## Background
Moulding shops with medium-sized presses still take many parts out by hand or let them drop. We make press-side equipment, sell it through dealers, and need a three-axis take-out robot with a tilting wrist. It stands on the press's fixed platen, reaches into the open mould, takes the moulding and sets it down beside the press.

## Goals
- Carry 6 kg, gripper included, with its centre up to 150 mm from the tool face.
- Traverse at least 1,600 mm at 1.1 m/s; lower the tool at least 950 mm at 1.7 m/s.
- Work from 650 to 1,150 mm in front of the platen's centre line.
- Turn the tool face from forward to downward, 90 degrees.
- Build 300 a year at a works cost of about €6,500.

## Constraints
- The platen's top has a flat pad of 360 x 290 mm, with M16 threads in two rows, 108 mm to each side of the platen's centre line. Each row has three at 90 mm pitch, the first 110 mm from the pad's end.
- With the arm up, nothing stands over 1,700 mm above the platen, and the wrist stays 100 mm clear of it.
- When parked with its gripper off, nothing stands over 650 mm in front of the centre line, so that the crane can change moulds.
- Mass at most 350 kg.
- Supply: 220 V single phase, 2.3 kW; air at 0.5 to 0.6 MPa.
- The press connects by Euromap 67. Stop circuits are to category 3 of ISO 13849-1. The mould must not close on the arm, and the arm must not fall when power fails or a single part of its drive breaks.
- Three shifts, a cycle every 20 s, 5 to 40 °C, with plastic dust and oil mist.
- We have laser cutting, press brakes, welding, powder coating, lathes and mills with up to 1.5 m of travel. Suppliers do long grinding, gears, castings, extrusions, mouldings and anodising.

**Design reasoning**

## Keeping the space over the mould free
A fixed crosswise beam with a carriage running along it is the simpler layout. The tool face stands 228 mm ahead of the head, so for 1,150 mm of reach that beam would end 920 mm out, always. The parking limit is 650 mm. I therefore let the whole crosswise beam slide on the traverse carriage, with the arm at its nose. It moves 750 mm, and the tool face works from 567 to 1,316 mm. The price is a tail that stands about 900 mm behind the centre line when parked.

## An arm that fits under 1,700 mm
The upper guide block in the head ends 797 mm above the platen. A one-piece arm with 950 mm of stroke would rise to 797 + 950 = 1,747 mm, before any end fitting. So the arm has two stages of 550 mm each, 1,100 mm in all, and its highest point, the cable chain, stands at about 1,520 mm.

A second motor for the second stage would add cost and weight at the nose. A doubling belt does the job: one run is clamped to the head, the other to the second stage, and its rollers ride on the first. The tool moves twice as far and twice as fast as the first stage.

## Lifting and holding the arm
I estimate 13.3 kg for the first stage and 16.6 kg for the second with its payload. The drive belt feels the second twice: 9.81 x (13.3 + 2 x 16.6) = 456 N.

A 750 W servo of 2.39 Nm, a 10:1 gearbox and a 20-tooth AT10 pulley of 31.8 mm pitch radius give 2.39 x 10 x 0.97 / 0.0318 = 728 N continuously. The drive's current limit sets 1,050 N at peak. At 3,000 rpm the first stage moves at 1.0 m/s and the tool at 2.0 m/s.

The motor's 4 Nm brake holds 4 x 10 / 0.0318 = 1,260 N, 2.8 times the hanging load. Two 60 mm idlers wrap the belt 253 degrees round the pulley, so 14 teeth mesh. The belt is tensioned to 950 N so that neither run goes slack in a brake stop. That alone pulls the gearbox shaft with 2 x 950 x sin 126.5° = 1,527 N, 36.7 mm from its face, and with the arm up the load adds to it. As little as 3,000 x 20 / 36.7 = 1,635 N may be allowed there, so the pulley needs an outer bearing or a stronger gearbox before release.

If the doubling belt breaks, the second stage slides down to a catch on the first, 12 mm beyond its full stroke, and lands on two urethane buffers. From fully up that is a fall of 562 mm; the catch only keeps the stage from dropping out. If the drive belt breaks, the first stage falls up to 555 mm before its buffered stop meets the head's, and the tool falls twice as far. Margin and inspection alone can't make up for that. Each stage therefore needs a brake that acts on the stage itself and grips when a belt breaks with the power on. The model below must not be released until such brakes are drawn in and have caught a loaded arm in a trial, with each belt cut in turn.

## Driving the two horizontal axes
The traverse moves about 101 kg. Another 750 W servo drives a 42-tooth, module 2 pinion on a rack: 552 N continuous, 1,656 N peak, 1.32 m/s. Stopping from full speed takes 101 x 1.32² / (2 x 1,656) = 53 mm, and I estimate 58 mm with the motor's rotor. The flags come 79 mm before the bumpers at both ends. At 59 mm only 1 mm would be left for switch and controller, and a late stop would reach the bumpers. Of the 21 mm left here, 10 ms for switch and controller take 13 mm, and the rest allows for about 14 kg of added mass.

The crosswise axis moves 71 kg. A 400 W servo on a 38-tooth, module 1.5 pinion gives 432 N and 0.9 m/s. The gearbox shaft is allowed 1,400 N at mid-shaft, 17.5 mm from its face; the pinion's teeth sit 36 mm out, where as little as 1,400 x 17.5 / 36 = 681 N may be allowed. The motor's peak of 1,297 N would put 1,297 / cos 20° = 1,380 N there, twice as much. The drive's current limit therefore sets 550 N, which puts 550 / cos 20° = 585 N on the shaft and still speeds up the 71 kg at 7.7 m/s².

At full reach the arm and payload, 30 kg, hang 1.2 m ahead of the front crosswise blocks. That is 357 Nm over a block spacing of 137 mm, or 2.6 kN on the rear pair. With the beam's own weight I estimate 4.4 kN there and 5 kN on the front pair, so 2.5 kN a block. A traverse stop at peak force adds about 4 kN sideways on each block. The front traverse blocks carry about 3 kN each. I choose size 20 profile guides; their maker has to confirm them for these loads.

## A 2.4 m beam without a long mill
The traverse beam is steel box section, 171 x 133 mm with 9.5 mm walls. The carriage runs up to 918 mm past the pedestal's saddle, where 990 N bends the beam by 990 x 918³ / (3 x 210,000 x 14.9 million) = 0.08 mm. At full reach the overhang, about 670 Nm, also twists it by 670,000 x 918 / (80,000 x 26.8 million) = 0.0003 rad, or 0.4 mm at the tool.

Its rail seats are too long for our mills, but a supplier can grind them. The beam is welded, stress-relieved and straightened to 0.3 mm, then 0.5 mm is ground off the two seats and the rack's seat together. Grinding leaves no shoulder, so five dowels locate the front rail and the carriage sets the rear one.

The pedestal is laser-cut S235 plate, welded. It puts the beam's underside 288 mm above the platen, which keeps the wrist clear of it.

## Light pieces where they move
The crosswise beam and both stages are 6063 extrusions. In the same section, steel would make the crosswise beam about 36 kg instead of 12, and two axes would have to move it. All three are under 1.25 m long, so their rail grooves are milled in-house.

Head plates, clamps, stops and most wrist pieces are 6061, milled or sawn from standard thicknesses; 300 a year doesn't repay casting patterns for so many small shapes. Cabinet, boxes and covers are laser-cut and bent sheet.

## Turning the tool
A servo wrist could stop at any angle, but only two are asked for. A 40 mm air cylinder costs less and needs no drive. At 0.5 MPa it pushes 628 N. Its lever about the pivot is 27.4 mm with the tool facing forward and 21.4 mm with it facing down: 17.2 and 13.4 Nm. The load asks most when facing forward, 6 x 9.81 x 0.179 = 10.5 Nm. The cylinder hangs on an eye, so its rod takes no side load, and urethane buffers set both angles.

## Leads, stops and the mould
Leads run from the cabinet through the hollow beam, then through three cable chains to the carriage, the crosswise beam and the arm. They come as plug-in harnesses. Valves and an I/O board ride on the carriage, which shortens the tool's hoses.

The stop buttons and the guard gate act on a two-channel safety relay. It removes the drives' torque, drops the contactor and cuts the current to the lift's brake, which then grips. The press may close only when both stages are up or a zone switch shows the carriage outside the mould. These signals reach the press through a relay of their own.

## Building and servicing it
The pedestal and traverse beam come first, then rails, rack and carriage. The crosswise beam is built with its head and run into its blocks; its drive and the carriage's box follow. The telescope is built on a bench and hung on the head. The doubling belt is slipped on, and jack screws and shims under the upper cap tighten it; the drive belt follows, with the arm propped. The cabinet, the chains and the last covers close the job. Guide blocks have grease nipples, and both belts can be inspected on the arm.

## Check against the brief
- **Strokes:** met; 1,760 mm traverse, 1,100 mm vertical.
- **Reach and parking:** met; 567 to 1,316 mm. Parked, the tool plate's edge swings out to 581 mm.
- **Speeds:** met by gearing; 1.32 and 2.0 m/s.
- **Payload and tilt:** met by calculation at rest, over the full 90 degrees at 0.5 MPa. In motion the cylinder gives way above about 6 m/s² upward with the tool facing forward, and 10 m/s² crosswise with it facing down. The controller has to stay below both. A stop by the lift's brake on the way down, at up to 2 x (1,260 - 456) / 80 = 20 m/s², exceeds the first, so the tool then dips. Holding it takes 6 x (9.81 + 20) x 0.179 = 32 Nm; the wrist must get a larger cylinder or a lock.
- **Height and clearance:** met; about 1,520 mm, and 117 mm under the wrist in mid-swing.
- **Platen pad and threads:** met; the foot is 324 x 256 mm with six holes on the given pattern.
- **Mass:** estimated at 300 kg; to be weighed.
- **Power:** 1,900 W of motors and 120 W of controls leave 280 W for losses; to be measured.
- **Euromap 67:** met; the 50-pole socket is on the cabinet.
- **Category 3 and mould interlock:** stop circuits provided for; to be validated. Missed for the interlock: one zone sensor stuck on would make the relay permit closing on the arm, so the zone needs a second, independent signal in series.
- **Falling arm:** met for a power failure, by the brake. Missed for a break in either belt, the pulley or the gearbox.
- **Duty and environment:** missed for the drive belt's life; the lives of guides and gearboxes are to be worked out, and the rest is to be tested. The cabinet's fan and door slots let in dust and oil mist; they must get filters, and the cooling be worked out with them. The 60 mm idlers are all that fits in the head, while belt makers ask for about 80 mm for full life in reverse bending. Before release the head must therefore grow to take 80 mm idlers; the belt's wrap and the added mass have to be worked out again.
- **Cost:** not costed; that has to be done, at 300 a year, before release. The single lift motor, air wrist and standard stock serve it.

The model below has none of these changes yet: the stage brakes, the larger head with its 80 mm idlers, the pulley's outer bearing or stronger gearbox, the wrist's larger cylinder or lock, the second zone signal and the cabinet's filters. Once their mass is known, the traverse's stopping distance has to be worked out again.

design.py (build123d, millimetres) builds the pieces and their assembly, and ends with product, the parts list, where each made piece names the folder of its shop programs. Its other words: bodies: what moves as one, the first standing still; joins: how the copies of a body hold; joints: a tree, each at 0 in the pose drawn; stops: copies that meet at the end of a range; loops: pins that close a linkage; couples: gears, screws, belts and cables; cables: drawn only; order: each copy with the way it comes from, and how far; show: about six seconds of the product at work; stands: false if it is held, hung or bolted down; mounted: what a wall, door or bench holds; slings: cloth or cord fast to two bodies; yearly: how many are made in a year; spec: the ratings, loads, sizes and flows of such a product; drives: what moves each axis; tools: tool points with their payload. Part 1 of 5:

FILE: design.py
"""Three-axis servo take-out robot for an injection moulding press: sliding crosswise beam, telescopic arm, air wrist.

Z is the traverse (x), X the crosswise stroke (y), Y the vertical stroke (z).
Each link has a datum of its own, and its pieces are drawn about that datum.
"""

import math
from functools import cache

from build123d import *


# ---------------------------------------------------------------- stock and standard parts
SKIN, SHEET, STRAP, PLATE_5, PLATE_6, PLATE_8 = 1.52, 1.9, 3.04, 4.76, 6.35, 7.94
PLATE_10, PLATE_13, PLATE_16, PLATE_19, PLATE_25 = 9.53, 12.7, 15.88, 19.05, 25.4
BAR_22, BAR_32, BAR_38, BAR_44, BAR_51 = 22.225, 31.75, 38.1, 44.45, 50.8
SHEET_BEND, STRAP_BEND, PLATE_BEND = 2, 3, 6  # inside radii
CORNER_GAP = 0.2
LEAD_IN, BACKLASH, GRIND_STOCK = 0.5, 0.1, 0.5
PITCH = {3: 0.5, 4: 0.7, 5: 0.8, 6: 1, 8: 1.25, 10: 1.5, 12: 1.75, 16: 2}
TAP_DRILL = {3: 2.5, 4: 3.3, 5: 4.2, 6: 5, 8: 6.8, 10: 8.5, 12: 10.2, 16: 14}
CLEARANCE = {3: 3.4, 4: 4.5, 5: 5.5, 6: 6.6, 8: 9, 10: 11, 16: 18}
COUNTERBORE = {4: 7.9, 5: 9.5, 6: 11, 8: 15}
CAP_HEAD = {3: 5.5, 4: 7, 5: 8.5, 6: 10, 8: 13, 10: 16, 16: 24}
HEX_KEY = {3: 2.5, 4: 3, 5: 4, 6: 5, 8: 6, 10: 8, 16: 14}
NUT = {3: (5.5, 2.4), 4: (7, 3.2), 5: (8, 4.7), 6: (10, 5.2), 8: (13, 6.8)}  # across flats, height
RAIL_PITCH = 60
# Profile guides HG20 and HG15
GUIDE_20 = dict(rail_w=20, rail_h=17.5, screw=5, sunk=8.5, w=44, h=30, under=4.6, length=77.5, body=50.5, holes=(36, 32), thread=6)
GUIDE_15 = dict(rail_w=15, rail_h=15, screw=4, sunk=5.3, w=34, h=28, under=4.3, length=61.4, body=39.4, holes=(26, 26), thread=5)
GUIDE_PLAY, PILOT_PLAY, BEARING_PRESS, DOWEL_PRESS = 0.03, 0.02, 0.01, 0.02
SEAT_DEPTH, SEAT_PLAY, DATUM_LIP = 1.5, 0.1, (3, 2)  # a rail lies in a milled groove, a block against a lip of that width and height
# Servo flanges 80 and 60, with their planetary gearboxes
SERVO_80 = dict(flange=80, pilot=70, circle=90, screw=5, shaft=19, shaft_l=35, ear=8)
SERVO_60 = dict(flange=60, pilot=50, circle=70, screw=4, shaft=14, shaft_l=30, ear=7)
GEAR_80 = dict(servo=SERVO_80, d=80, length=92, adapter=(80, 40), base=None, pilot=60, circle=70, screw=6, shaft=20, shaft_l=40, collar=25, key=6, end_screw=6, ratio=10, radial=3)
GEAR_60 = dict(servo=SERVO_60, d=68, length=77, adapter=(66, 18), base=(76, 12), pilot=40, circle=52, screw=5, shaft=14, shaft_l=35, collar=18, key=5, end_screw=5, ratio=10, radial=1.4)
PILOT_L, COLLAR_L, COLLET_SEAT, ENCODER_L = 3, 4, 4, 19
END_WASHER = (6.6, 28, 3)
Z_MOTOR_L, X_MOTOR_L, Y_MOTOR_L = 91, 64, 126
STANDOFF_L = 25
CLINCH_HOLE, CLINCH_POST = 5.4, {3: 4.2, 4: 7.1}  # shanks of the self-clinching nut M4 and of the standoffs
SENSOR_L, SHORT_SENSOR_L, SENSOR_GAP = 60, 30, 2  # inductive switches M8 x 1
BLOCK_SENSOR, BLOCK_SENSOR_HOLES = (17, 28), [(-5.25, 18), (5.25, 18)]  # square inductive switch: side and height; holes over its face
# Urethane buffers: diameter, length, thread and length of the stud
BUMPER, WRIST_BUFFER = (10, 6, 4, 6), (8, 6, 4, 14)
BUFFER, LIFT_BUFFER = (20, 25, 6, 10), (32, 35, 8, 10)
# Timing belts: their back, their teeth's height and tip, their cords over the teeth's roots, and a clamp's groove
AT5 = dict(pitch=5, back=1.5, tooth=1.2, tip=2.5, cord=0.6, groove=(3.6, 1.3))
AT10 = dict(pitch=10, back=2, tooth=2.5, tip=5, cord=0.9, groove=(7.4, 2.6))
DRIVE_BELT, DOUBLING_BELT = AT10, AT5
DRIVE_BELT_T, DOUBLING_BELT_T = (belt["back"] + belt["tooth"] for belt in (DRIVE_BELT, DOUBLING_BELT))
BELT_SQUEEZE, CHANNEL_PLAY, CHANNEL_R = 0.2, 0.4, 8  # a clamp's channel is shallower than the belt's back

TRAVERSE = (-830, 930)
CROSSWISE = (-550, 200)
HALF_LIFT = 550  # each stage; the tool goes twice as far
FLIP = 90
OVERTRAVEL = 5  # to the buffers

# ---------------------------------------------------------------- pedestal (datum: middle of the foot's underside)
PEDESTAL_X = 348
FOOT_L, FOOT_W = 324, 256
FOOT_BOLTS = [(x, y) for x in (-70, 20, 110) for y in (-108, 108)]  # M16, to suit the platen
JACK_SCREWS = [(-114, -108), (-114, 108)]
BEAM_Z, SADDLE_T = 288, PLATE_13 - GRIND_STOCK  # the saddle is ground once it is welded on
CHEEK_TOP, CHEEK_SPAN = BEAM_Z - SADDLE_T, 170
CHEEK_OUTLINE = [(-148, PLATE_13), (156, PLATE_13), (156, 99, 45), (732, 232, 40), (732, CHEEK_TOP), (-52, CHEEK_TOP)]
WEB_W = CHEEK_SPAN - 2 * PLATE_10
TALL_WEBS, MIDDLE_WEB, NOSE_WEB = (-8, 130), (371, 110), (655, 32)  # places; place and height
SADDLE = (-63, 729, 172)  # from, to, width
BEAM_BOLTS = [(x, y) for x in (-38, 252, 512, 697) for y in (-53, 53)]
BEAM_DOWELS, BEAM_DOWEL_D = [(212, 0), (592, 0)], 8

# ---------------------------------------------------------------- traverse beam (datum: underside, at the pedestal end)
BEAM_L, BEAM_W, TUBE_H, BEAM_R = 2366, 171.45, 133.35, 12  # box section 6 3/4 x 5 1/4 inch
# The beam is straightened to 0.3 mm and only its rail seats are ground; a planer mill would cut deeper seats with a shoulder
BEAM_H, BAND_Y = TUBE_H - GRIND_STOCK, 42
BEAM_WALL = 9.525
TUBE_L = BEAM_L - PLATE_5
Z_RAIL_Y, Z_RAIL_FROM, Z_RAIL_L = 60, 50, 2250
RAIL_DOWEL_D, RAIL_DOWEL_L, RAIL_DOWEL_OUT = 6, 12, 3.5  # the front rail is pushed against a row of dowels, and the rear one is set by the carriage
RAIL_DOWELS = [(Z_RAIL_FROM + 45 + 9 * RAIL_PITCH * k, (GUIDE_20["rail_w"] + RAIL_DOWEL_D) / 2 - Z_RAIL_Y) for k in range(5)]
STOP_L, STOP_W, STOP_H, STOP_NOSE, STOP_NOSE_H, STOP_PAD_Z = 35, 22, 43, 10, 18, 36
STOP_X = (29.5, 2320.5)
STOP_SCREWS = [(-9, 0), (9, 0)]
Z_MODULE, Z_TEETH, Z_RACK, Z_RACK_TEETH, Z_RACK_HOLE = 2, 42, 24, 318, 9  # rack drive behind the beam
Z_RACK_L = Z_RACK_TEETH * math.pi * Z_MODULE
Z_RACK_SCREWS = [Z_RACK_L * (k + 0.5) / 16 for k in range(16)]
SEAT_H, SEAT_L = BAR_32 - GRIND_STOCK, 2000  # it is ground with the rail seats
FLAG_H, FLAG_FOOT, FLAG_Y = BEAM_H + GUIDE_20["h"] - 2 * SENSOR_GAP - TUBE_H, 22, 15
HOME_FLAG, LIMIT_FLAG = (453, 90), (2248, 66)  # start and length; one sensor reads both, each a braking distance before the bumpers
ZONE_FLAG = (1400, 670)
BEAM_PLUG, BEAM_EYE = (2335, 0), (35, 0)  # threads for DIN 580 lifting eyes, with room to turn them: M10, and M12 at the heavy end
TRAY_FROM, TRAY_L, TRAY_W, TRAY_H, TRAY_Z = 1261, 975, 178, 50, 3
TRAY_SCREWS = [(40 + 225 * k, 32) for k in range(5)]
CABLE_PORT, BEAM_OUTLET = (0, 67), (1195, 50)
CABLE_PORT_D, OUTLET_D = 70, 50
UPSTAND = (-70, 30, 248)  # from, to, top
CABINET_BOLTS = [(y, z) for y in (-52, 12) for z in (200, 235)]
SUPPORT_FROM, SUPPORT_TO, SUPPORT_W, SUPPORT_H = -330, 125, 170, 27
SUPPORT_BOLTS = [(x, y) for x in (30, 110) for y in (-45, 45)]
FLOOR_SCREWS = [(x, y) for x in (-290, -60) for y in (-50, 50)]

# ---------------------------------------------------------------- control cabinet (datum: underside, at the beam)
CAB_W, CAB_H, CAB_FRONT, CAB_LIP = 400, 395, -172, 22
CAB_BACK = 128
HOOD_D, HOOD_RIM, HOOD_KNEE = 38, 17, 305
HOOD_SCREWS = [*[(x, z) for x in (-9, 9 - CAB_W) for z in (36, 198, 360)], *[(-CAB_W / 2 + dx, CAB_H - 10) for dx in (-165, -55, 55, 165)]]
PANEL = (-376, -24, 96, 372)  # everything inside the cabinet
PANEL_Y = CAB_BACK - STANDOFF_L
PANEL_POSTS = [(x, z) for x in (-370, -30) for z in (104, 364)]
# width, height, depth, and the places on the panel
DEVICES = {
    "Servo drive": ((55, 170, 165), [(-70, 270), (-135, 270), (-200, 270)]),
    "Controller": ((45, 170, 120), [(-260, 270)]),
    "Safety relay": ((22.5, 100, 115), [(-298.5, 300)]),
    "Interlock relay": ((36, 40, 70), [(-240, 138)]),
    "Power supply": ((50, 110, 115), [(-340, 300)]),
    "Breaker": ((36, 70, 70), [(-345, 175)]),
    "Contactor": ((36, 70, 85), [(-304, 175)]),
}
DEVICE_EAR = 2
FAN_AT, FAN_SIZE, FAN_HOLES = (-60, 170), 92, 82.5
STOP_BUTTON_AT, PANEL_HOLE = (-110, 330), 22.5
SOCKETS = [(-250, 60), (-200, 60)]  # pendant and guard gate
PRESS_SOCKET_AT, PRESS_FLANGE, PRESS_CUTOUT, PRESS_HOLES = (-60, 60), (102, 56), (74, 48), (92, 42)  # Euromap 67: 50 poles in a bulkhead housing of size 32 A
MAINS_GLAND, AIR_GLAND, GLAND_HOLE = (-345, 60), (-130, 60), 20.5
EARTH_STUD, DOOR_EARTH, BEAM_EARTH = (50, 260), (-20, 60), (58, 108)
LOCK_WASHER = {4: (4.3, 8, 0.5), 6: (6.4, 11, 0.7)}  # DIN 6798: its teeth bite through paint and anodising
EARTH_BAR_AT, EARTH_BAR_SIZE, EARTH_BAR_HOLES = (-135, 135), (124, 12, 10), [(-56, 0), (56, 0)]
EARTH_TERMINALS = [10 * k - 45 for k in range(10)]
REGULATOR_AT = (-70, 75)

# ---------------------------------------------------------------- carriage (datum: top of its plate, under the crosswise beam's middle)
CARRIAGE_X = 1065
CARRIAGE_Z = BEAM_Z + BEAM_H + GUIDE_20["h"] + PLATE_25
CARRIAGE_PLATE = (-153, 208, -97, 203)
Z_BLOCKS = [(x, y) for x in (-107, 172) for y in (-Z_RAIL_Y, Z_RAIL_Y)]
X_RAIL_X, X_SEAT = 55, 2
X_BLOCKS = [(x, y) for x in (-X_RAIL_X, X_RAIL_X) for y in (-52, 85)]
Z_PINION_AT = (133, BEAM_W / 2 + Z_RACK - Z_MODULE + Z_MODULE * Z_TEETH / 2)
Z_GEAR_SUNK, Z_PINION_FACE, Z_PINION_L, Z_PINION_HUB = 13, 23, 37, 36
SHAFT_WAY = 40
CARRIAGE_PLUG, CARRIAGE_EDGE_HOLE = (-140, -75), (55, -PLATE_25 / 2)
HOLDER_L, HOLDER_D, HOLDER_SCREWS = 76, 31.75, [(y, -PLATE_19 / 2) for y in (-31, 31)]  # carries the home and zone sensors
Z_SENSORS = [(y, -PLATE_25 - SENSOR_GAP) for y in (-FLAG_Y, FLAG_Y)]
ZONE_SENSOR = Z_SENSORS[1]  # a second one at the plate's left edge takes over where the first runs off the flag
X_MODULE, X_TEETH, X_RACK, X_RACK_TEETH, X_RACK_HOLE, X_RACK_SUNK = 1.5, 38, 17, 218, 6.5, 2.5
CROSS_W = 146
X_PINION_AT = (CROSS_W / 2 + X_RACK - X_MODULE + X_MODULE * X_TEETH / 2, 50)
X_PINION_FACE, X_PINION_L, X_PINION_HUB = 16, 40, 26
MOUNT_X, MOUNT_Y, MOUNT_H = (78, 95, 163), (-15, 8, 106), 80  # overhang, leg, right side; toe, front, back
MOUNT_TOE, MOUNT_CLEAR, MOUNT_POCKET, MOUNT_SUNK = 13, 59, 66, 20
MOUNT_TOE_SCREWS = [(107, -4), (129, -4), (151, -4)]
MOUNT_BACK_SCREWS = [(107, 97), (151, 97)]
HUB_AT, HUB_T, HUB_SCREWS, HUB_PORTS = (66, 13), 10, [(57, 24), (75, 24)], (-17.5, 0, 17.5)
CROSS_STOP_L, CROSS_STOP_Y, CROSS_STOP_SUNK = 50, 20, 9
CROSS_STOP_SCREWS, CROSS_STOP_BUFFERS = [(0, -13), (0, 13)], [(-11.5, 14), (11.5, 14)]
BOX_X, BOX_Y, BOX_Z, BOX_H = (-53, 177), (128, 288), 208, 201
BOX_ROOF_END, BOX_KNEE = 214, 67
BOX_HOOD_EDGE = (200, 57)  # where the hood's cheeks end, forward and down
BOX_HOOD_SCREWS = [(210, 68), (210, 188)]
BOX_GROMMET, GROMMET_HOLE = (132, 45), 46
BOX_WINDOW = (150, 246, 10, 44)
BOX_FLOOR_PORT, FLOOR_PORT_D = (133, 222), 36
BOX_SENSOR_PORT, SENSOR_PORT_D = (253, 40), 16
BOX_EARTHS = [(160, 75), (160, 100)]
BEACON_AT = (128, 172)
SHELF_Z = BOX_Z - PLATE_5
STAND_OUTLINE = [(100, 0), (155, 0), (155, 52, 10), (260, SHELF_Z), (92, SHELF_Z), (72, 86, 10), (100, 40, 10)]
STAND_X = BOX_X[1] + PLATE_10 / 2
STAND_FOOT_SCREWS = [(STAND_X, 120), (STAND_X, 144)]
STAND_TOP_SCREWS = [(STAND_X, y) for y in (104, 134, 235)]
SHELF_OUTLINE = [(80, 128, 5), (170, 128, 5), (170, 92, 5), (194, 92, 5), (194, 128, 5), (315, 136, 10), (315, 300, 10), (200, 300, 10), (180, 262, 10), (80, 262, 5)]  # it ends short of the chain's bend
BOX_SHELF_SCREWS = [(x, y) for x in (95, 165) for y in (145, 250)]
LEG_X, LEG_Y, LEG_TOE, LEG_TOP = -93, (160, 200), -135, -10
LEG_SCREWS = [(-123, 170), (-123, 190)]
BOX_LEG_SCREWS = [(-42, 180), (-20, 180)]
X_SENSOR = (180, 44)
BOARD_AT, BOARD_SIZE, BOARD_T, BOARD_POST = (10, 253), (110, 60), 1.6, 10
BOARD_HOLES = [(x, y) for x in (-50, 50) for y in (-25, 25)]
BOARD_PLUGS = {"bus": (47, 0), "valves": (-12, -22), "arm": (26, -22), "beacon": (-36, -22), "traverse": (-47, -5), "cross": (-47, 13), "interlock": (47, -14)}
VALVES_AT, VALVES_SIZE = (36, 165), (88, 56, 58)
VALVE_SCREWS = [(-36, 0), (36, 0)]

# ---------------------------------------------------------------- crosswise beam and head (datum: underside, at the head's front)
HEAD_Y = -539
CROSS_Z = CARRIAGE_Z - X_SEAT + GUIDE_20["h"]
CROSS_H, CROSS_FROM, CROSS_TO, LEDGE_T = 110, 38, 1236, 7
CROSS_SIDE, CROSS_FLOOR, CROSS_ROOF = 8, 10, 6  # walls
CROSS_BAND, CROSS_BAND_H = (40, 70), 2  # bands under the beam, in which the rails' grooves are milled
X_RAIL_L, X_RAIL_FIRST = 1236, 63
NOSE_X, NOSE_Y = -19, 44  # the beam's nose is cut back on the left for the idlers, and the left rail starts there
X_RACK_L = X_RACK_TEETH * math.pi * X_MODULE
X_RACK_FROM = X_PINION_AT[1] - HEAD_Y - 97 * math.pi * X_MODULE  # a gap stands opposite the pinion
X_RACK_SCREWS = [X_RACK_L / 2 + 112.5 * k for k in range(-4, 5)]
CROSS_STOPS = [CROSS_STOP_Y - HEAD_Y - end - math.copysign(CROSS_STOP_L + BUFFER[1] + OVERTRAVEL, end) for end in CROSSWISE]
X_FLAG_AT = (524, 16)
COVER_W, COVER_TOP, COVER_CHAMFER, COVER_SKIRT = 150, CROSS_H + STANDOFF_L + SKIN, 18, 27
COVER_FROM, COVER_FROM_LEFT, COVER_TO = 113, 143, 1239
COVER_ROOF_END, COVER_SHOULDER_END, COVER_TAIL_Z, COVER_NOTCH = 1109, 1146, 73, 1166
COVER_POSTS = [(x, y) for x in (-45, 45) for y in (170, 620, 1080)]
COVER_SLOT = (0, 54, 755, 835)
HEAD_H = 287
HEAD_OUTLINE = [(0, LEDGE_T), (112, LEDGE_T), (112, 155), (92, 155, 8), (92, 218, 10), (68, HEAD_H, 3), (0, HEAD_H)]
HEAD_LEFT_OUTLINE = [(0, LEDGE_T), (141, LEDGE_T), (141, 107, 4), (112, 107, 8), (112, 155, 3), (68, 210, 3), (0, 210)]  # it ends below the vertical chain
HEAD_X = CROSS_W / 2 + PLATE_13
LAND_H = 8  # the left plate stands off on two lands, to give the drive belt room
HEAD_LEFT_X = -HEAD_X - LAND_H
PULLEY_AT, PULLEY_TEETH = (70, 51), 20
PULLEY_R = PULLEY_TEETH * DRIVE_BELT["pitch"] / (2 * math.pi)
PULLEY_W, PULLEY_FLANGE, PULLEY_HUB_D, PULLEY_WAY = 45, 2, 36, 72
DRIVE_BELT_X, DRIVE_BELT_W, DRIVE_GRIP = -57, 40, 10  # place, width, teeth in a clamp
DOUBLING_BELT_X, DOUBLING_BELT_W, DOUBLING_GRIP = -10, 25, 10
WINDOW_AT, WINDOW_D = (67, 51), 46
HEAD_BOLTS = [(44, 97), (70, 97), (101, 97), (44, 19), (70, 19), (101, 19)]
HEAD_LEFT_BOLTS = [(54, 97), (101, 97), (129, 97), (132, 19), (117, 19)]
HEAD_SMALL_HOLES = [(33 + 35 * k, 116) for k in range(3)]
IDLER_SCREWS = [(12, 27), (12, 87)]
IDLER_D, IDLER_L, IDLER_SHAFT_D = 60, 44, BAR_22
IDLER_OFFSET = 6  # each shaft is tapped off its centre, and stands outward of its screw
IDLERS = [(y, z + side * IDLER_OFFSET) for (y, z), side in zip(IDLER_SCREWS, (-1, 1))]
HEAD_EARTH = (37, 235)
WEB_FROM, WEB_SCREWS = 125, [(PLATE_16 / 2, 205), (PLATE_16 / 2, 271)]
WEB_LEFT_SCREWS, WEB_EYE = [(PLATE_16 / 2, 135), (PLATE_16 / 2, 199)], (33, PLATE_16 / 2)
HEAD_PORT, HEAD_PORT_D = (78, 135), 26
BAR_OUTLINE, BAR_T, BAR_SUNK = (52, 91, -1, 292), 18.5, 8.5
BAR_TO_PLATE = [(HEAD_X - PLATE_13 / 2, z) for z in (110, 145, 180)]
BAR_DOWELS, BAR_DOWEL_D = [(HEAD_X - PLATE_13 / 2, z) for z in (96, 222)], 6
BAR_TO_WEB = [(60, 145), (60, 180)]
REAR_RAIL_X, HEAD_BLOCKS, BLOCK_GRIP = 71, (32.5, 262), 11.5
HEAD_CLAMP_Z = 155
HEAD_STOP_AT, HEAD_STOP_L, HEAD_STOP_SCREWS = (33, 230), 50, [(0, -13), (0, 13)]
UP_SENSOR = (8, 255)
POST_X, POST_Y, POST_Z = (-122, -48, -18), 57, (250, HEAD_H)  # tip, crank and foot; the chain's seat; from and to
POST_SCREWS = [(-28, 258), (-28, 279)]
GUARD_X, GUARD_Y, GUARD_Z, GUARD_R, GUARD_SKIRT = -358, (-81, 112), (5, 175), 38, 63
GUARD_SCREWS = [(21, 112), (21, 155)]
GUARD_TOP_SCREWS, GUARD_SIDE_SCREW = [(-236, -64), (-130, -64)], (-64, 84)
GUARD_SMALL_HOLES = [(x, z) for x in (-280, -256) for z in (40, 73)]
GUARD_PIN_HOLE = (-268, 56.5)
GUARD_PORTS, GUARD_PORT_D = [(-212, 30), (-174, 30)], 22
ROLLER_D, ROLLER_L, ROLLER_FLANGE, ROLLER_WAY = 40, 30, 2, 24
BEARING_6902 = (15, 28, 7, 19.2)  # bore, outside, width, inner ring
ROLLER_SEAT, IDLER_SEAT = BEARING_6902[1] - BEARING_PRESS, BEARING_6902[0] + PILOT_PLAY
PIN_COLLAR_D, PIN_COLLAR_L, PIN_STUB_D = 19.05, 2, 10
ROLLER_CLIP = (12, 23, 1.3)  # DIN 6799: groove, outside, thickness

# ---------------------------------------------------------------- first stage (datum: rear face, lower end of its section)
FIRST_Y, FIRST_Z = HEAD_Y - BAR_T - GUIDE_15["h"] + SEAT_DEPTH, 476
FIRST_X, FIRST_D, FIRST_L = (-29, 86), 68, 940
STAGE_FACE, STAGE_SIDE = 10, 5  # walls
STAGE_WALLS = (STAGE_FACE + SEAT_DEPTH) / 2  # from each face to the middle of what the seats leave of its wall
Y_RAIL_L = 940
PAD_OUTLINE, PAD_T = (14, 93, 4, 275), 10  # one pad carries both front blocks; the belt plate passes its left edge
PAD_SEAT_X, PAD_SEAT_TOP, PAD_SEAT_R = PAD_OUTLINE[0] - 1, 285, 8
FRONT_RAIL_X, PAD_BLOCKS, PAD_FACE = 73, (35, 244), SEAT_DEPTH - FIRST_D - PAD_T
PAD_SCREWS = [*[(x, z) for x in (22, 44) for z in (30, 130, 260)], (FRONT_RAIL_X, 85), (FRONT_RAIL_X, 200)]
SECOND_Y = FIRST_Y + PAD_FACE - GUIDE_15["h"] + SEAT_DEPTH
CLAMP_D, CLAMP_W, CLAMP_H, CLAMP_ARM = BAR_22, 44, BAR_51, 64
CLAMP_SCREWS, CLAMP_SCREW_SUNK = [(x, z) for x in (-17, 17) for z in (-15, 15)], 9
CLAMP_MOUNT, CLAMP_SUNK = [(x, z) for x in (33, 55) for z in (-17, 17)], 6
ROLLER_Y = (SECOND_Y + CLAMP_D + DOUBLING_BELT_T + ROLLER_D / 2 - FIRST_Y, HEAD_Y - CLAMP_D - DOUBLING_BELT_T - ROLLER_D / 2 - FIRST_Y)
ROLLER_Z, BRACKET_R, BRACKET_WAIST = 42, 22, 5
BRACKET_X = DOUBLING_BELT_X + ROLLER_L / 2 + PIN_COLLAR_L + PLATE_10 / 2
BRACKET_SCREWS = [(BRACKET_X, -50), (BRACKET_X, -18)]
# The drive belt's anchors and the caps' ears that carry them
ANCHOR_W, ANCHOR_D, ANCHOR_L = 60, 17, DRIVE_GRIP * DRIVE_BELT["pitch"]
ANCHOR_BED = ANCHOR_D - DRIVE_BELT["back"] + BELT_SQUEEZE  # the channel's floor
ANCHOR_Y = HEAD_Y + IDLERS[0][0] - IDLER_D / 2 - DRIVE_BELT["back"] - ANCHOR_BED - FIRST_Y
ANCHOR_PLATE_SCREWS = [(x, z) for x in (-25.5, 25.5) for z in (-30, 0, 30)]
ANCHOR_FOOT, ANCHOR_SEAT, ANCHOR_SCREWS = 22, 28, [(-12, -13), (12, -13)]  # the lower anchor's foot bears under the cap's ear
TENSION_HEAD, TENSION_TOP = 24, ANCHOR_L / 2 + CHANNEL_R + 30  # the upper anchor's head reaches over the belt's end
TENSION_SCREWS = [(x, ANCHOR_BED + DRIVE_BELT["cord"]) for x in (-12, 12)]  # in line with the belt's cords
TAKE_UP = 14
CAP_LIP, CAP_EAR_X = 19, (DRIVE_BELT_X - ANCHOR_W / 2, DRIVE_BELT_X + ANCHOR_W / 2)  # over the rail
CAP_EARS = [(ANCHOR_Y - ANCHOR_FOOT, ANCHOR_Y - 0.5), (ANCHOR_Y, ANCHOR_Y + TENSION_HEAD)]  # front and back of the lower and the upper ear
CAP_SCREWS = [(x, y) for x in (46, 80) for y in (-STAGE_WALLS, STAGE_WALLS - FIRST_D)]
CAP_JACKS, CAP_SHIM = [(26, y) for _, y in CAP_SCREWS[:2]], SHEET  # the upper cap is jacked up and shimmed to tension the doubling belt
# Buffers on two blocks meet the head's stop
LIFT_STOP_L, LIFT_STOP_PAD, LIFT_STOP_SCREWS, LIFT_STOP_SUNK = 60, 22.5, [(0, -27), (0, -47)], 12
LIFT_STOPS = [HEAD_STOP_AT[1] + CROSS_Z - FIRST_Z + end + side * (HEAD_STOP_L / 2 + LIFT_BUFFER[1] + OVERTRAVEL) for end, side in ((0, -1), (HALF_LIFT, 1))]
# The catch takes the second stage on two buffers if the doubling belt fails
CATCH_X, CATCH_L, CATCH_GAP, CATCH_SUNK = 37.5, 56, 12, 11
CATCH_SCREWS, CATCH_BUFFERS = [(-4, -20), (-4, -40)], [(-14.5, -13.5), (6.5, -13.5)]
TARGET_L, TARGET_W, TARGET_SCREWS = 44, 14, (-15, 15)

# ---------------------------------------------------------------- second stage (datum: rear face, lower end of its section)
SECOND_Z = 355
SECOND_X, SECOND_D, SECOND_L = (12, 86), 65, 975
SECOND_MID = (sum(SECOND_X) / 2, -SECOND_D / 2)
FRONT_RAIL_FROM, SECOND_CLAMP_Z = 33, 935
CATCH_TOP = SECOND_Z + SECOND_CLAMP_Z - CLAMP_H / 2 - HALF_LIFT - CATCH_GAP - BUFFER[1] - FIRST_Z
STAGE_SENSOR = (50, CATCH_TOP - CATCH_L / 2 + FIRST_Z - SECOND_Z)  # it faces the catch while this stage is up, and passes beside the guide block
STAGE_NUT_SEAT, STAGE_NUT_SUNK = 20, 3  # its lock nut lies in a spot face, clear of the catch
LID_SCREWS = [(x, y) for x in (18, 80) for y in (-STAGE_WALLS, STAGE_WALLS - SECOND_D)]
SPARE_HOLES = [(SECOND_MID[0] + dx, z + dz) for z in (162, 384) for dx in (-21.5, 21.5) for dz in (-14, 14)]
SPIGOT_L, SPIGOT_PLAY, SPIGOT_W, SPIGOT_FRONT = 20, 0.3, 50, 11  # only its front is as wide as the hollow
WRIST_SCREWS = [(SECOND_MID[0] + dx, 13) for dx in (-24, -8, 8, 24)]
WING_OUTLINE = [(56, 864, 2), (56, 664, 2), (12, 664, 3), (-124, 784, 3), (-124, 1040, 2), (-56, 1040, 2), (-56, 864, 5)]
WING_SMALL_WINDOWS, WING_LARGE_WINDOWS = [(-90, 848 + 52.5 * k) for k in range(4)], [(-15, 733 + 46.5 * k) for k in range(3)]
WING_SLOT = (23, 39, 738, 840, 2)
WING_SCREWS = [(x, z) for x in (25, 44) for z in (674, 728, 854)]
HOSE_INLET, HOSE_INLET_D, WRIST_HOSE_PORT = 722, 40, (SECOND_MID[0], 52)
MANIFOLD_T, MANIFOLD_W, MANIFOLD_Z = 38.1, 53, (28, 187)
AIR_ROWS, AIR_SPREAD = [68 + 22 * k for k in range(5)], 12
PLUGGED_ELBOWS = (3, 4, 7, 10)
MANIFOLD_SCREWS = [(SECOND_MID[1] + dy, z) for dy in (-14, 14) for z in (40, 177)]
JUNCTION_H, JUNCTION_PORT_Z, JUNCTION_WINDOW = 105, 240, (-10, 24, 59, 84, 2)
JUNCTION_SCREWS = [(SECOND_MID[1] - 16, z) for z in (197, 282)]

# ---------------------------------------------------------------- wrist (datum: middle of its pivot)
PIVOT_Y, PIVOT_Z, PIVOT_D = SECOND_Y - 51, 175, 8
WRIST_TOP, WRIST_W = SECOND_Z - PLATE_13 - PIVOT_Z, 53
CHEEK_X = (WRIST_W + PLATE_8) / 2
WRIST_CHEEK_OUTLINE = [(-9, WRIST_TOP), (-9, -9, 8.9), (37, -9), (37, 30, 10), (45, 49, 10), (45, WRIST_TOP)]
WRIST_CHEEK_SCREWS = [(x, y) for x in (-CHEEK_X, CHEEK_X) for y in (12.5, 38)]  # from above, through the base
# The cylinder swings on an eye in the base, so its rod takes no side load
EYE, CRANK = (22, 186), (28, -21.5)
EYE_TONGUE, EYE_SLOT, EYE_NECK, EYE_PIN_L = (11, 18), (12.2, 33), 30, 50  # the bush stands out of the tongue, and takes the rubbing at its sides
# Compact cylinder, bore 40, stroke 50, drawn about its eye; the flip takes 49.6, so the piston runs into its own bumpers at both ends
CYLINDER_W, CYLINDER_L, CYLINDER_HOLES, CYLINDER_RIB, STROKE = 52, 89.5, 40, (15, 5), 50
CYLINDER_SUNK, ROD_D, ROD_THREAD = 7, 16, 13
CYLINDER_END = -EYE_NECK - CYLINDER_L
CYLINDER_BOLTS = [(x, y) for x in (-CYLINDER_HOLES / 2, CYLINDER_HOLES / 2) for y in (-CYLINDER_HOLES / 2, CYLINDER_HOLES / 2)]
CYLINDER_PORTS = [(0, -EYE_NECK - 12), (0, CYLINDER_END + 12)]
REED_X, REED_Z, REED_L = (-10, 10), (-108, -62), 22
LINK_T, LINK_W, LINK_L, LINK_PLAY, LINK_THREAD = 16, 16, 31.3, 0.03, 10
BRIDGE, BRIDGE_REBATE = (-9, -9 + PLATE_13, 24, 62), 34
BRIDGE_SCREWS = [(-9 + PLATE_13 / 2, z) for z in (41, 55)]
UPRIGHT_STOPS, FLIP_STOPS = [(x, 28.5) for x in (-21, 21)], [(x, 24) for x in (-CHEEK_X, CHEEK_X)]
FLAP_W, FLAP_SLOT, FLAP_BACK, FLAP_FACE, FLAP_FOOT, FLAP_DEPTH = WRIST_W - 0.6, 17, -9, -19, -44, 12
FLAP_OUTLINE = [(FLAP_FACE, 32), (FLAP_FACE, FLAP_FOOT), (FLAP_DEPTH, FLAP_FOOT), (FLAP_DEPTH, -32, 9), (38, -30, 8), (36, -14, 8), (3, 10.5, 8), (FLAP_BACK, 13, 9), (FLAP_BACK, 32)]
CRANK_W, BUSH_D, BUSH_L, BUSH_PLAY = 30, 10, 12, 0.03  # the bore of each bush is sized with a mandrel after pressing
TOOL_W, TOOL_Z = 66, (FLAP_FOOT - PLATE_6, 32)
TOOL_SCREWS = [(x, z) for x in (-19, 19) for z in (-22, 24)]
TOOL_THREADS = [(0, 0), (0, 21), (0, -20), *[(x, z) for x in (-26, 26) for z in (-11, 0, 12)]]
TOOL_OVALS = [((x, z), 55 * x * z / abs(x * z)) for x in (-11, 11) for z in (-9, 9)]
TOOL_GROOVES, TOOL_TOP_GROOVES = [(x, -37) for x in (-22.5, -7.5, 7.5, 22.5)], [(x, 29) for x in (-8.5, 8.5)]
REST_D, REST_SCREWS = 35, [(-18, -3), (18, -3)]

# ---------------------------------------------------------------- cable chains, bought with their leads and hoses laid in
# first: the pin at which the bend starts; way: along the first run toward the bend; over: from the first run to the second;
# links: in the first run, steps of the bend, in the second run, lying on its seat; end: the line of the second end; pads: each end's seat, from its line
Z_CHAIN = dict(ribbed=True, axis="y", sides=(143, 253), pitch=55, h=52, first=(1889, BEAM_Z + TRAY_Z + SHEET + 32), way=(1, 0), over=(0, 1), links=(9, 10, 8, 3),
               end=CARRIAGE_Z + BOX_Z + 26, pads=(-32, -26), screw=5, leads=[(12 * k - 42, 0, d) for k, d in enumerate((7, 6, 7, 6, 7, 6, 6, 8))] + [(-36, 10, 3), (-24, 10, 4)])
X_CHAIN = dict(ribbed=False, axis="x", sides=(-3, 57), pitch=45, h=38, first=(1219, COVER_TOP + 19), way=(1, 0), over=(0, 1), links=(7, 8, 10, 0),
               end=CARRIAGE_Z + BOX_Z + BOX_H - SHEET - 19 - CROSS_Z, pads=(-19, 19), screw=4, leads=[(10 * (k % 5) - 20, 10 * (k // 5) - 5, 7 if k == 0 else 6) for k in range(10)] + [(5, 0, 3), (-5, 0, 3)])
Y_CHAIN = dict(ribbed=False, axis="x", sides=(-120, -60), pitch=45, h=38, first=(-SECOND_D + 24, 1057), way=(0, 1), over=(1, 0), links=(4, 8, 14, 0),
               end=HEAD_Y + POST_Y - 19 - SECOND_Y, pads=(-24, 19), screw=4, leads=[(12 * (k % 4) - 18, 10 * (k // 4) - 5, 6) for k in range(8)])
CHAIN_END, CHAIN_WALL, CHAIN_RIB, CHAIN_HOLE, CHAIN_PAD = 32, 1.5, 3, 14, 7

# ---------------------------------------------------------------- datums
PEDESTAL = Pos(PEDESTAL_X, 0, 0)
BEAM = Pos(0, 0, BEAM_Z)
CABINET = Pos(-PLATE_10, 0, BEAM_Z)
CARRIAGE = Pos(CARRIAGE_X, 0, CARRIAGE_Z)
BOX = CARRIAGE * Pos(0, 0, BOX_Z)
HEAD = Pos(CARRIAGE_X, HEAD_Y, CROSS_Z)
FIRST = Pos(CARRIAGE_X, FIRST_Y, FIRST_Z)
SECOND = Pos(CARRIAGE_X, SECOND_Y, SECOND_Z)
WRIST = Pos(CARRIAGE_X + SECOND_MID[0], PIVOT_Y, PIVOT_Z)
Z_RACK_FROM = CARRIAGE_X + Z_PINION_AT[0] - 143.5 * math.pi * Z_MODULE  # a tooth stands opposite the pinion
TRAY = BEAM * Pos(TRAY_FROM, BEAM_W / 2, TRAY_Z)


# ================================================================ sketches and features
UNIT = {"x": Vector(1, 0, 0), "y": Vector(0, 1, 0), "z": Vector(0, 0, 1)}
HOLE_TABLE = []  # seat, steps and pitch of each hole in the pieces built so far


def spot(axis, at, point):
    """A point of a sketch across that axis; its two numbers are the other axes, in their order."""
    u, v = point[:2]
    return Vector({"x": (at, u, v), "y": (u, at, v), "z": (u, v, at)}[axis])


def seats(face, at, points, datum=Pos()):
    """Places on the face that looks along "+x", "-z" and so on, each with its z pointing out of it."""
    out = UNIT[face[1]] * (1 if face[0] == "+" else -1)
    return [datum * Location(Plane(spot(face[1], at, p), x_dir=UNIT["y" if face[1] == "x" else "x"], z_dir=out)) for p in points]


def shifted(points, du=0, dv=0):
    return [(u + du, v + dv) for u, v in points]


def grid(du, dv, about=(0, 0)):
    return [(about[0] + u, about[1] + v) for u in (-du / 2, du / 2) for v in (-dv / 2, dv / 2)]


def bolt_circle(d, about=(0, 0)):
    return grid(d / math.sqrt(2), d / math.sqrt(2), about)


def outline(points):
    """A closed outline; a third number rounds that corner."""
    turning = sum(a[0] * b[1] - b[0] * a[1] for a, b in zip(points, [*points[1:], points[0]]))
    with BuildSketch() as sketch:
        Polygon(*[p[:2] for p in (points if turning > 0 else points[::-1])], align=None)
        for u, v, r in (p for p in points if len(p) > 2 and p[2]):
            fillet(sketch.vertices().sort_by_distance((u, v, 0))[0], r)
    return sketch.sketch


def rectangle(u0, u1, v0, v1, r=0):
    return outline([(u0, v0, r), (u1, v0, r), (u1, v1, r), (u0, v1, r)])


def centred(wide, high, r=0):
    return rectangle(-wide / 2, wide / 2, -high / 2, high / 2, r)


def square(size, r=0, about=(0, 0)):
    return rectangle(about[0] - size / 2, about[0] + size / 2, about[1] - size / 2, about[1] + size / 2, r)


def circles(d, points=((0, 0),)):
    with BuildSketch() as sketch:
        with Locations(*points):
            Circle(d / 2)
    return sketch.sketch


def slots(length, width, points, angle=0):
    with BuildSketch() as sketch:
        with Locations(*points):
            SlotOverall(length, width, rotation=angle)
    return sketch.sketch


def hexagon(flats):
    with BuildSketch() as sketch:
        RegularPolygon(flats / 2, 6, major_radius=False)
    return sketch.sketch


def folded(points, t, r=SHEET_BEND):
    """The section of bent sheet: one face runs through the points, and the metal lies to its left."""
    line = [Vector(p) for p in points]
    ways = [(b - a).normalized() for a, b in zip(line, line[1:])]
    near, far = [], []
    for k, p in enumerate(line):
        a, b = ways[max(k - 1, 0)], ways[min(k, len(ways) - 1)]
        q = p + UNIT["z"].cross(a + b) * (t / (1 + a.dot(b)))
        turn = a.cross(b).Z
        radii = (0, 0) if abs(turn) < 1e-6 else (r + t, r) if turn > 0 else (r, r + t)
        near.append((p.X, p.Y, radii[0]))
        far.append((q.X, q.Y, radii[1]))
    return outline(near + far[::-1])


def pad(sketch, axis, start, end, mode=Mode.ADD):
    plane = {"x": Plane.YZ.offset(start), "y": Plane.XZ.offset(-start), "z": Plane.XY.offset(start)}[axis]
    extrude(plane * sketch, amount=abs(end - start), dir=UNIT[axis] * math.copysign(1, end - start), mode=mode)


def pocket(sketch, axis, start, end):
    pad(sketch, axis, start, end, Mode.SUBTRACT)


def turn(profile, mode=Mode.ADD):
    """Revolves (radius, z) points about z."""
    revolve(Plane.XZ * outline(profile), Axis.Z, mode=mode)


@cache
def hole_shape(steps):
    with BuildPart() as shape:
        turn([(0, 0), *[(d / 2, -depth) for d, depth in steps], *([(0, -steps[-1][1])] if steps[-1][0] else [])])
    return shape.part


def holes(face, at, points, *steps, pitch=None):
    """Holes from that face, through (diameter, depth) steps."""
    HOLE_TABLE.extend((seat, steps, pitch) for seat in seats(face, at, points))
    with Locations(*seats(face, at, points)):
        add(hole_shape(steps), mode=Mode.SUBTRACT)


def drill(face, at, points, d, depth):
    holes(face, at, points, (d, 0), (d, depth))


def bore(face, at, points, d, depth):
    """A seat with its lead-in."""
    holes(face, at, points, (d + 2 * LEAD_IN, 0), (d, LEAD_IN), (d, depth))


def ream_blind(face, at, points, d, depth):
    """A dowel's seat, which ends in the drill's point."""
    holes(face, at, points, (d + 2 * LEAD_IN, 0), (d, LEAD_IN), (d, depth), (0, depth + 0.3 * d))


def tap_blind(face, at, points, d, depth, fine=None, drilled=None):
    core = d - fine if fine else TAP_DRILL[d]
    floor = drilled or depth + 2.5 * (fine or PITCH[d])
    holes(face, at, points, (d, 0), (d, depth), (core, depth), (core, floor), (0, floor + 0.3 * core), pitch=fine or PITCH[d])


def tap_through(face, at, points, d, depth, fine=None):
    holes(face, at, points, (d, 0), (d, depth), pitch=fine or PITCH[d])


def counterbore(face, at, points, size, depth, sunk=None):
    sunk = sunk or size + 0.5
    holes(face, at, points, (COUNTERBORE[size], 0), (COUNTERBORE[size], sunk), (CLEARANCE[size], sunk), (CLEARANCE[size], depth))


def countersink(face, at, points, size, depth):
    head = 2.24 * size
    holes(face, at, points, (head, 0), (CLEARANCE[size], (head - CLEARANCE[size]) / 2), (CLEARANCE[size], depth))


def buffer_seats(face, at, points, buffer):
    tap_blind(face, at, points, buffer[2], buffer[3] + 2)


def keyway(gear, start, end):
    """DIN 6885 keyway in a hub, along z, on the +x side."""
    pocket(rectangle(0, keyway_reach(gear), -gear["key"] / 2, gear["key"] / 2), "z", start, end)


def keyway_reach(gear):
    return gear["shaft"] / 2 + gear["key"] / 2 - 0.2


def involute(module, teeth, backlash):
    """A 20 degree spur gear with a tooth on +x. The fillets that the hob leaves at the roots aren't drawn"""
    pitch = module * teeth / 2
    base, root, tip = pitch * math.cos(math.radians(20)), pitch - 1.25 * module, pitch + module
    unrolled = lambda r: math.sqrt(max(r * r / base**2 - 1, 0)) - math.acos(min(base / r, 1))
    half = lambda r: (math.pi * module / 2 - backlash) / (2 * pitch) + unrolled(pitch) - unrolled(r)
    at = lambda r, k, side: (r * math.cos(2 * math.pi * k / teeth + side * half(r)), r * math.sin(2 * math.pi * k / teeth + side * half(r)))
    with BuildSketch() as sketch:
        with BuildLine():
            for k in range(teeth):
                ThreePointArc(at(root, k, -1), at(pitch, k, -1), at(tip, k, -1))
                ThreePointArc(at(tip, k, -1), at(tip, k, 0), at(tip, k, 1))
                ThreePointArc(at(tip, k, 1), at(pitch, k, 1), at(root, k, 1))
                Line(at(root, k, 1), at(root, k + 1, -1))
        make_face()
    return sketch.sketch


def rail_holes(length, first=None):
    first = first or (length % RAIL_PITCH) / 2
    return [first + RAIL_PITCH * k for k in range(int((length - first - 10) // RAIL_PITCH) + 1)]


def chain_pins(chain):
    """From one end to the other: the end, the pins, the end."""
    way, over, first, pitch = Vector(chain["way"]), Vector(chain["over"]), Vector(chain["first"]), chain["pitch"]
    before, steps, after, level = chain["links"]
    pins = [first - way * (before * pitch + CHAIN_END), *[first - way * (k * pitch) for k in range(before, -1, -1)]]
    for k in range(1, steps):
        pins.append(pins[-1] + (way * math.cos(math.pi * k / steps) + over * math.sin(math.pi * k / steps)) * pitch)
    rise = (chain["end"] - pins[-1].dot(over)) / after
    for _ in range(after):
        pins.append(pins[-1] + over * rise - way * math.sqrt(pitch**2 - rise**2))
    for length in [pitch] * level + [CHAIN_END]:
        pins.append(pins[-1] - way * length)
    return pins


def chain_holes(chain, end):
    """The two screws of the first (0) or second (1) end, on its seat: the first end has tongues with plain holes, the second has tapped pads."""
    along = CHAIN_HOLE if end else -CHAIN_HOLE
    p = chain_pins(chain)[-end] + Vector(chain["way"]) * along + Vector(chain["over"]) * chain["pads"][end]
    return [spot(chain["axis"], side, (p.X, p.Y)) for side in (chain["sides"][0] + 12, chain["sides"][1] - 12)]


def seen(points, axis, drawn_in, wanted_in):
    """Points of one link as a sketch across that axis, about another link's datum."""
    moved = [tuple(p + drawn_in.position - wanted_in.position) for p in points]
    return [tuple(v for v, name in zip(p, "xyz") if name != axis) for p in moved]


Z_RAIL_SCREWS = [(Z_RAIL_FROM + x, y) for y in (-Z_RAIL_Y, Z_RAIL_Y) for x in rail_holes(Z_RAIL_L)]
X_RAIL_SCREWS = [(x, y) for x in (-X_RAIL_X, X_RAIL_X) for y in rail_holes(X_RAIL_L, X_RAIL_FIRST)]
REAR_RAIL_SCREWS = [(REAR_RAIL_X, z) for z in rail_holes(Y_RAIL_L)]
FRONT_RAIL_SCREWS = [(FRONT_RAIL_X, FRONT_RAIL_FROM + z) for z in rail_holes(Y_RAIL_L)]
Z_BLOCK_SCREWS = [p for block in Z_BLOCKS for p in grid(*GUIDE_20["holes"], block)]
X_BLOCK_SCREWS = [p for block in X_BLOCKS for p in grid(*GUIDE_20["holes"][::-1], block)]

HEAD_BLOCK_SCREWS = [p for z in HEAD_BLOCKS for p in grid(*GUIDE_15["holes"], (REAR_RAIL_X, z))]
BEAM_STOP_SCREWS = [p for x in STOP_X for y in (-Z_RAIL_Y, Z_RAIL_Y) for p in shifted(STOP_SCREWS, x, y)]
SEAT_SCREWS = [(x, Z_RACK_HOLE) for x in Z_RACK_SCREWS]
LEDGE_SCREWS = [(CROSS_W / 2 + X_RACK_HOLE, X_RACK_FROM + y) for y in X_RACK_SCREWS]
CROSS_STOP_HOLES = [p for y in CROSS_STOPS for p in shifted(CROSS_STOP_SCREWS, 0, y)]
PAD_BLOCK_SCREWS = [p for z in PAD_BLOCKS for p in grid(*GUIDE_15["holes"], (FRONT_RAIL_X, z))]
LIFT_STOP_HOLES = [(HEAD_STOP_AT[0], at - side * z) for at, side in zip(LIFT_STOPS, (-1, 1)) for _, z in LIFT_STOP_SCREWS]
HEAD_CLAMP_SCREWS = shifted(CLAMP_SCREWS, DOUBLING_BELT_X, HEAD_CLAMP_Z)
SECOND_CLAMP_MOUNT = shifted(CLAMP_MOUNT, DOUBLING_BELT_X, SECOND_CLAMP_Z)
UP_TARGET = (UP_SENSOR[0], UP_SENSOR[1] + CROSS_Z - FIRST_Z)
X_CHAIN_POSTS = seen(chain_holes(X_CHAIN, 0), "z", HEAD, HEAD)
Z_SENSOR_SCREWS = [p for at in Z_SENSORS for p in shifted(BLOCK_SENSOR_HOLES, *at)]
ZONE_SENSOR_SCREWS = shifted(BLOCK_SENSOR_HOLES, *ZONE_SENSOR)
EARTH_BAR_SCREWS, PRESS_SCREWS = shifted(EARTH_BAR_HOLES, *EARTH_BAR_AT), grid(*PRESS_HOLES, PRESS_SOCKET_AT)
REGULATOR_SCREWS = [(REGULATOR_AT[0] + dx, REGULATOR_AT[1] + 25) for dx in (-27, 27)]
DEVICE_SCREWS = [(x, z + side * (size[1] / 2 + 6)) for size, places in DEVICES.values() for x, z in places for side in (-1, 1)]


def flag_screws(length):
    count = max(2, round(length / 250) + 1)
    return [(12 + (length - 24) * k / (count - 1), 8 - FLAG_FOOT) for k in range(count)]


FLAG_SCREWS = [p for (start, length), y in ((HOME_FLAG, -FLAG_Y), (LIMIT_FLAG, -FLAG_Y), (ZONE_FLAG, FLAG_Y)) for p in shifted(flag_screws(length), start, y)]


def belt_teeth(belt, count):
    return [(0, belt["pitch"] * (k - (count - 1) / 2)) for k in range(count)]


# ================================================================ pedestal and traverse beam
@cache
def make_foot():
    with BuildPart() as foot:
        pad(rectangle(-FOOT_L / 2, FOOT_L / 2, -FOOT_W / 2, FOOT_W / 2, 5), "z", 0, PLATE_13)
        drill("+z", PLATE_13, FOOT_BOLTS, CLEARANCE[16], PLATE_13)
        tap_through("+z", PLATE_13, JACK_SCREWS, 16, PLATE_13)
    return foot.part


@cache
def make_pedestal_cheek():
    with BuildPart() as cheek:
        pad(outline(CHEEK_OUTLINE), "y", -PLATE_10 / 2, PLATE_10 / 2)
    return cheek.part


def pedestal_web(height):
    with BuildPart() as web:
        pad(rectangle(-WEB_W / 2, WEB_W / 2, -height, 0), "x", -PLATE_10 / 2, PLATE_10 / 2)
    return web.part


@cache
def make_tall_web():
    return pedestal_web(CHEEK_TOP - PLATE_13)


def make_middle_web():
    return pedestal_web(MIDDLE_WEB[1])


def make_nose_web():
    return pedestal_web(NOSE_WEB[1])


def make_saddle():
    start, end, width = SADDLE
    with BuildPart() as saddle:
        pad(rectangle(start, end, -width / 2, width / 2, 2), "z", 0, SADDLE_T)
        drill("+z", SADDLE_T, BEAM_BOLTS, CLEARANCE[10], SADDLE_T)
        bore("+z", SADDLE_T, BEAM_DOWELS, BEAM_DOWEL_D - DOWEL_PRESS, SADDLE_T)
    return saddle.part


def make_traverse_beam():
    inner = BEAM_W / 2 - BEAM_WALL
    with BuildPart() as beam:
        pad(rectangle(-BEAM_W / 2, BEAM_W / 2, 0, TUBE_H, BEAM_R), "x", 0, TUBE_L)
        pocket(rectangle(-inner, inner, BEAM_WALL, TUBE_H - BEAM_WALL, BEAM_R - BEAM_WALL), "x", 0, TUBE_L)
        for side in (-1, 1):
            pocket(rectangle(0, TUBE_L, side * BAND_Y, side * BEAM_W / 2), "z", BEAM_H, TUBE_H)
        tap_through("+z", BEAM_H, Z_RAIL_SCREWS + BEAM_STOP_SCREWS, 5, BEAM_WALL - GRIND_STOCK)
        bore("+z", BEAM_H, RAIL_DOWELS, RAIL_DOWEL_D - DOWEL_PRESS, BEAM_WALL - GRIND_STOCK)
        tap_through("+z", TUBE_H, FLAG_SCREWS, 4, BEAM_WALL)
        # The robot is craned by eyes at both ends of this beam, and kept level by a third leg to the head
        tap_through("+z", TUBE_H, [BEAM_PLUG], 10, BEAM_WALL)
        tap_through("+z", TUBE_H, [BEAM_EYE], 12, BEAM_WALL)
        tap_through("-z", 0, shifted(BEAM_BOLTS, PEDESTAL_X), 10, BEAM_WALL)
        tap_through("-z", 0, SUPPORT_BOLTS, 8, BEAM_WALL)
        bore("-z", 0, shifted(BEAM_DOWELS, PEDESTAL_X), BEAM_DOWEL_D + 0.1, BEAM_WALL)
        tap_through("+y", BEAM_W / 2, shifted(TRAY_SCREWS, TRAY_FROM, TRAY_Z), 5, BEAM_WALL)
        drill("+y", BEAM_W / 2, [BEAM_OUTLET], OUTLET_D, BEAM_WALL)  # the cables leave the beam here
    return beam.part


def make_end_cap():
    with BuildPart() as cap:
        pad(rectangle(-BEAM_W / 2, BEAM_W / 2, 0, BEAM_H, BEAM_R), "x", 0, PLATE_5)
    return cap.part


def make_cabinet_bracket():
    half, (front, back, top) = BEAM_W / 2, UPSTAND
    with BuildPart() as bracket:
        pad(outline([(-half, 0, BEAM_R), (half, 0, BEAM_R), (half, BEAM_H, BEAM_R), (back, BEAM_H, 5), (back, top, 4), (front, top, 4), (front, BEAM_H), (-half, BEAM_H, BEAM_R)]), "x", -PLATE_10, 0)
        drill("+x", 0, CABINET_BOLTS, CLEARANCE[8], PLATE_10)
        drill("+x", 0, [CABLE_PORT], CABLE_PORT_D, PLATE_10)
        tap_through("+x", 0, [BEAM_EARTH], 5, PLATE_10)
    return bracket.part


def make_rack_seat():
    with BuildPart() as seat:
        pad(rectangle(0, PLATE_19, -SEAT_H, 0), "x", 0, SEAT_L)
        tap_blind("+z", 0, SEAT_SCREWS, 6, 14)
    return seat.part


@cache
def make_stop_block():
    half, neck = STOP_L / 2, STOP_H - STOP_NOSE_H
    with BuildPart() as stop:
        pad(outline([(-half, 0), (half, 0), (half, neck, 5), (half + STOP_NOSE, neck, 2), (half + STOP_NOSE, STOP_H, 2), (-half, STOP_H, 1)]), "y", -STOP_W / 2, STOP_W / 2)
        counterbore("+z", STOP_H, STOP_SCREWS, 5, STOP_H, sunk=11)
        buffer_seats("+x", half + STOP_NOSE, [(0, STOP_PAD_Z)], BUMPER)
    return stop.part


def sensor_flag(length):
    with BuildPart() as flag:
        pad(folded([(-FLAG_FOOT, 0), (SKIN / 2, 0), (SKIN / 2, FLAG_H)], SKIN), "x", 0, length)
        drill("+z", SKIN, flag_screws(length), CLEARANCE[4], SKIN)
    return flag.part


def make_home_flag():
    return sensor_flag(HOME_FLAG[1])


def make_limit_flag():
    return sensor_flag(LIMIT_FLAG[1])


def make_zone_flag():
    return sensor_flag(ZONE_FLAG[1])


def make_chain_tray():
    with BuildPart() as tray:
        pad(folded([(0, TRAY_H), (0, 0), (TRAY_W, 0), (TRAY_W, TRAY_H)], SHEET), "x", 0, TRAY_L)
        drill("-y", 0, TRAY_SCREWS, CLEARANCE[5], SHEET)
        drill("-z", 0, seen(chain_holes(Z_CHAIN, 0), "z", Pos(), TRAY), CLEARANCE[5], SHEET)
    return tray.part


# ================================================================ control cabinet
def make_cabinet_support():
    half = SUPPORT_W / 2
    with BuildPart() as support:
        pad(folded([(half, -SUPPORT_H), (half, 0), (-half, 0), (-half, -SUPPORT_H)], PLATE_5, PLATE_BEND), "x", SUPPORT_FROM, SUPPORT_TO)
        drill("+z", 0, SUPPORT_BOLTS, CLEARANCE[8], PLATE_5)
        tap_through("+z", 0, shifted(FLOOR_SCREWS, -PLATE_10), 5, PLATE_5)
    return support.part


def make_cabinet_wall():
    with BuildPart() as wall:
        pad(folded([(-CAB_LIP, CAB_FRONT), (0, CAB_FRONT), (0, CAB_BACK), (-CAB_W, CAB_BACK), (-CAB_W, CAB_FRONT), (CAB_LIP - CAB_W, CAB_FRONT)], SHEET), "z", SHEET, CAB_H - SHEET)
        drill("-y", CAB_FRONT, HOOD_SCREWS[:6], CLINCH_HOLE, SHEET)
        drill("+x", 0, CABINET_BOLTS, CLEARANCE[8], SHEET)
        drill("+x", 0, [CABLE_PORT], CABLE_PORT_D, SHEET)
        drill("+x", 0, [BEAM_EARTH], CLEARANCE[5], SHEET)
        drill("+y", CAB_BACK, PANEL_POSTS, CLINCH_POST[4], SHEET)
        drill("+y", CAB_BACK, REGULATOR_SCREWS, CLINCH_HOLE, SHEET)
        drill("+x", 0, [EARTH_STUD], CLEARANCE[4], SHEET)
        drill("+y", CAB_BACK, SOCKETS, PANEL_HOLE, SHEET)
        drill("+y", CAB_BACK, [MAINS_GLAND, AIR_GLAND], GLAND_HOLE, SHEET)
        drill("-x", -CAB_W, [STOP_BUTTON_AT], PANEL_HOLE, SHEET)
        drill("-x", -CAB_W, grid(FAN_HOLES, FAN_HOLES, FAN_AT), CLEARANCE[4], SHEET)
        drill("-x", -CAB_W, PRESS_SCREWS, CLINCH_HOLE, SHEET)
        pocket(Pos(*PRESS_SOCKET_AT) * centred(*PRESS_CUTOUT, 3), "x", -CAB_W, SHEET - CAB_W)
        for dz in range(-32, 33, 8):  # fan grille
            pocket(slots(2 * math.sqrt(42**2 - dz**2), 4.5, [(FAN_AT[0], FAN_AT[1] + dz)]), "x", -CAB_W, SHEET - CAB_W)
    return wall.part


def make_cabinet_roof():
    fold = SHEET + SHEET_BEND
    with BuildPart() as roof:
        pad(rectangle(-CAB_W, 0, CAB_FRONT + fold + 1, CAB_BACK, 3), "z", -SHEET, 0)
        pad(folded([(CAB_FRONT + CAB_LIP, 0), (CAB_FRONT, 0), (CAB_FRONT, -CAB_LIP)], SHEET), "x", CAB_LIP + 0.5 - CAB_W, -CAB_LIP - 0.5)
        drill("-y", CAB_FRONT, shifted(HOOD_SCREWS[6:], 0, -CAB_H), CLINCH_HOLE, SHEET)
    return roof.part


def make_cabinet_floor():
    with BuildPart() as floor:
        pad(rectangle(-CAB_W, 0, CAB_FRONT, CAB_BACK, SHEET + SHEET_BEND), "z", 0, SHEET)
        drill("+z", SHEET, FLOOR_SCREWS, CLEARANCE[5], SHEET)
    return floor.part
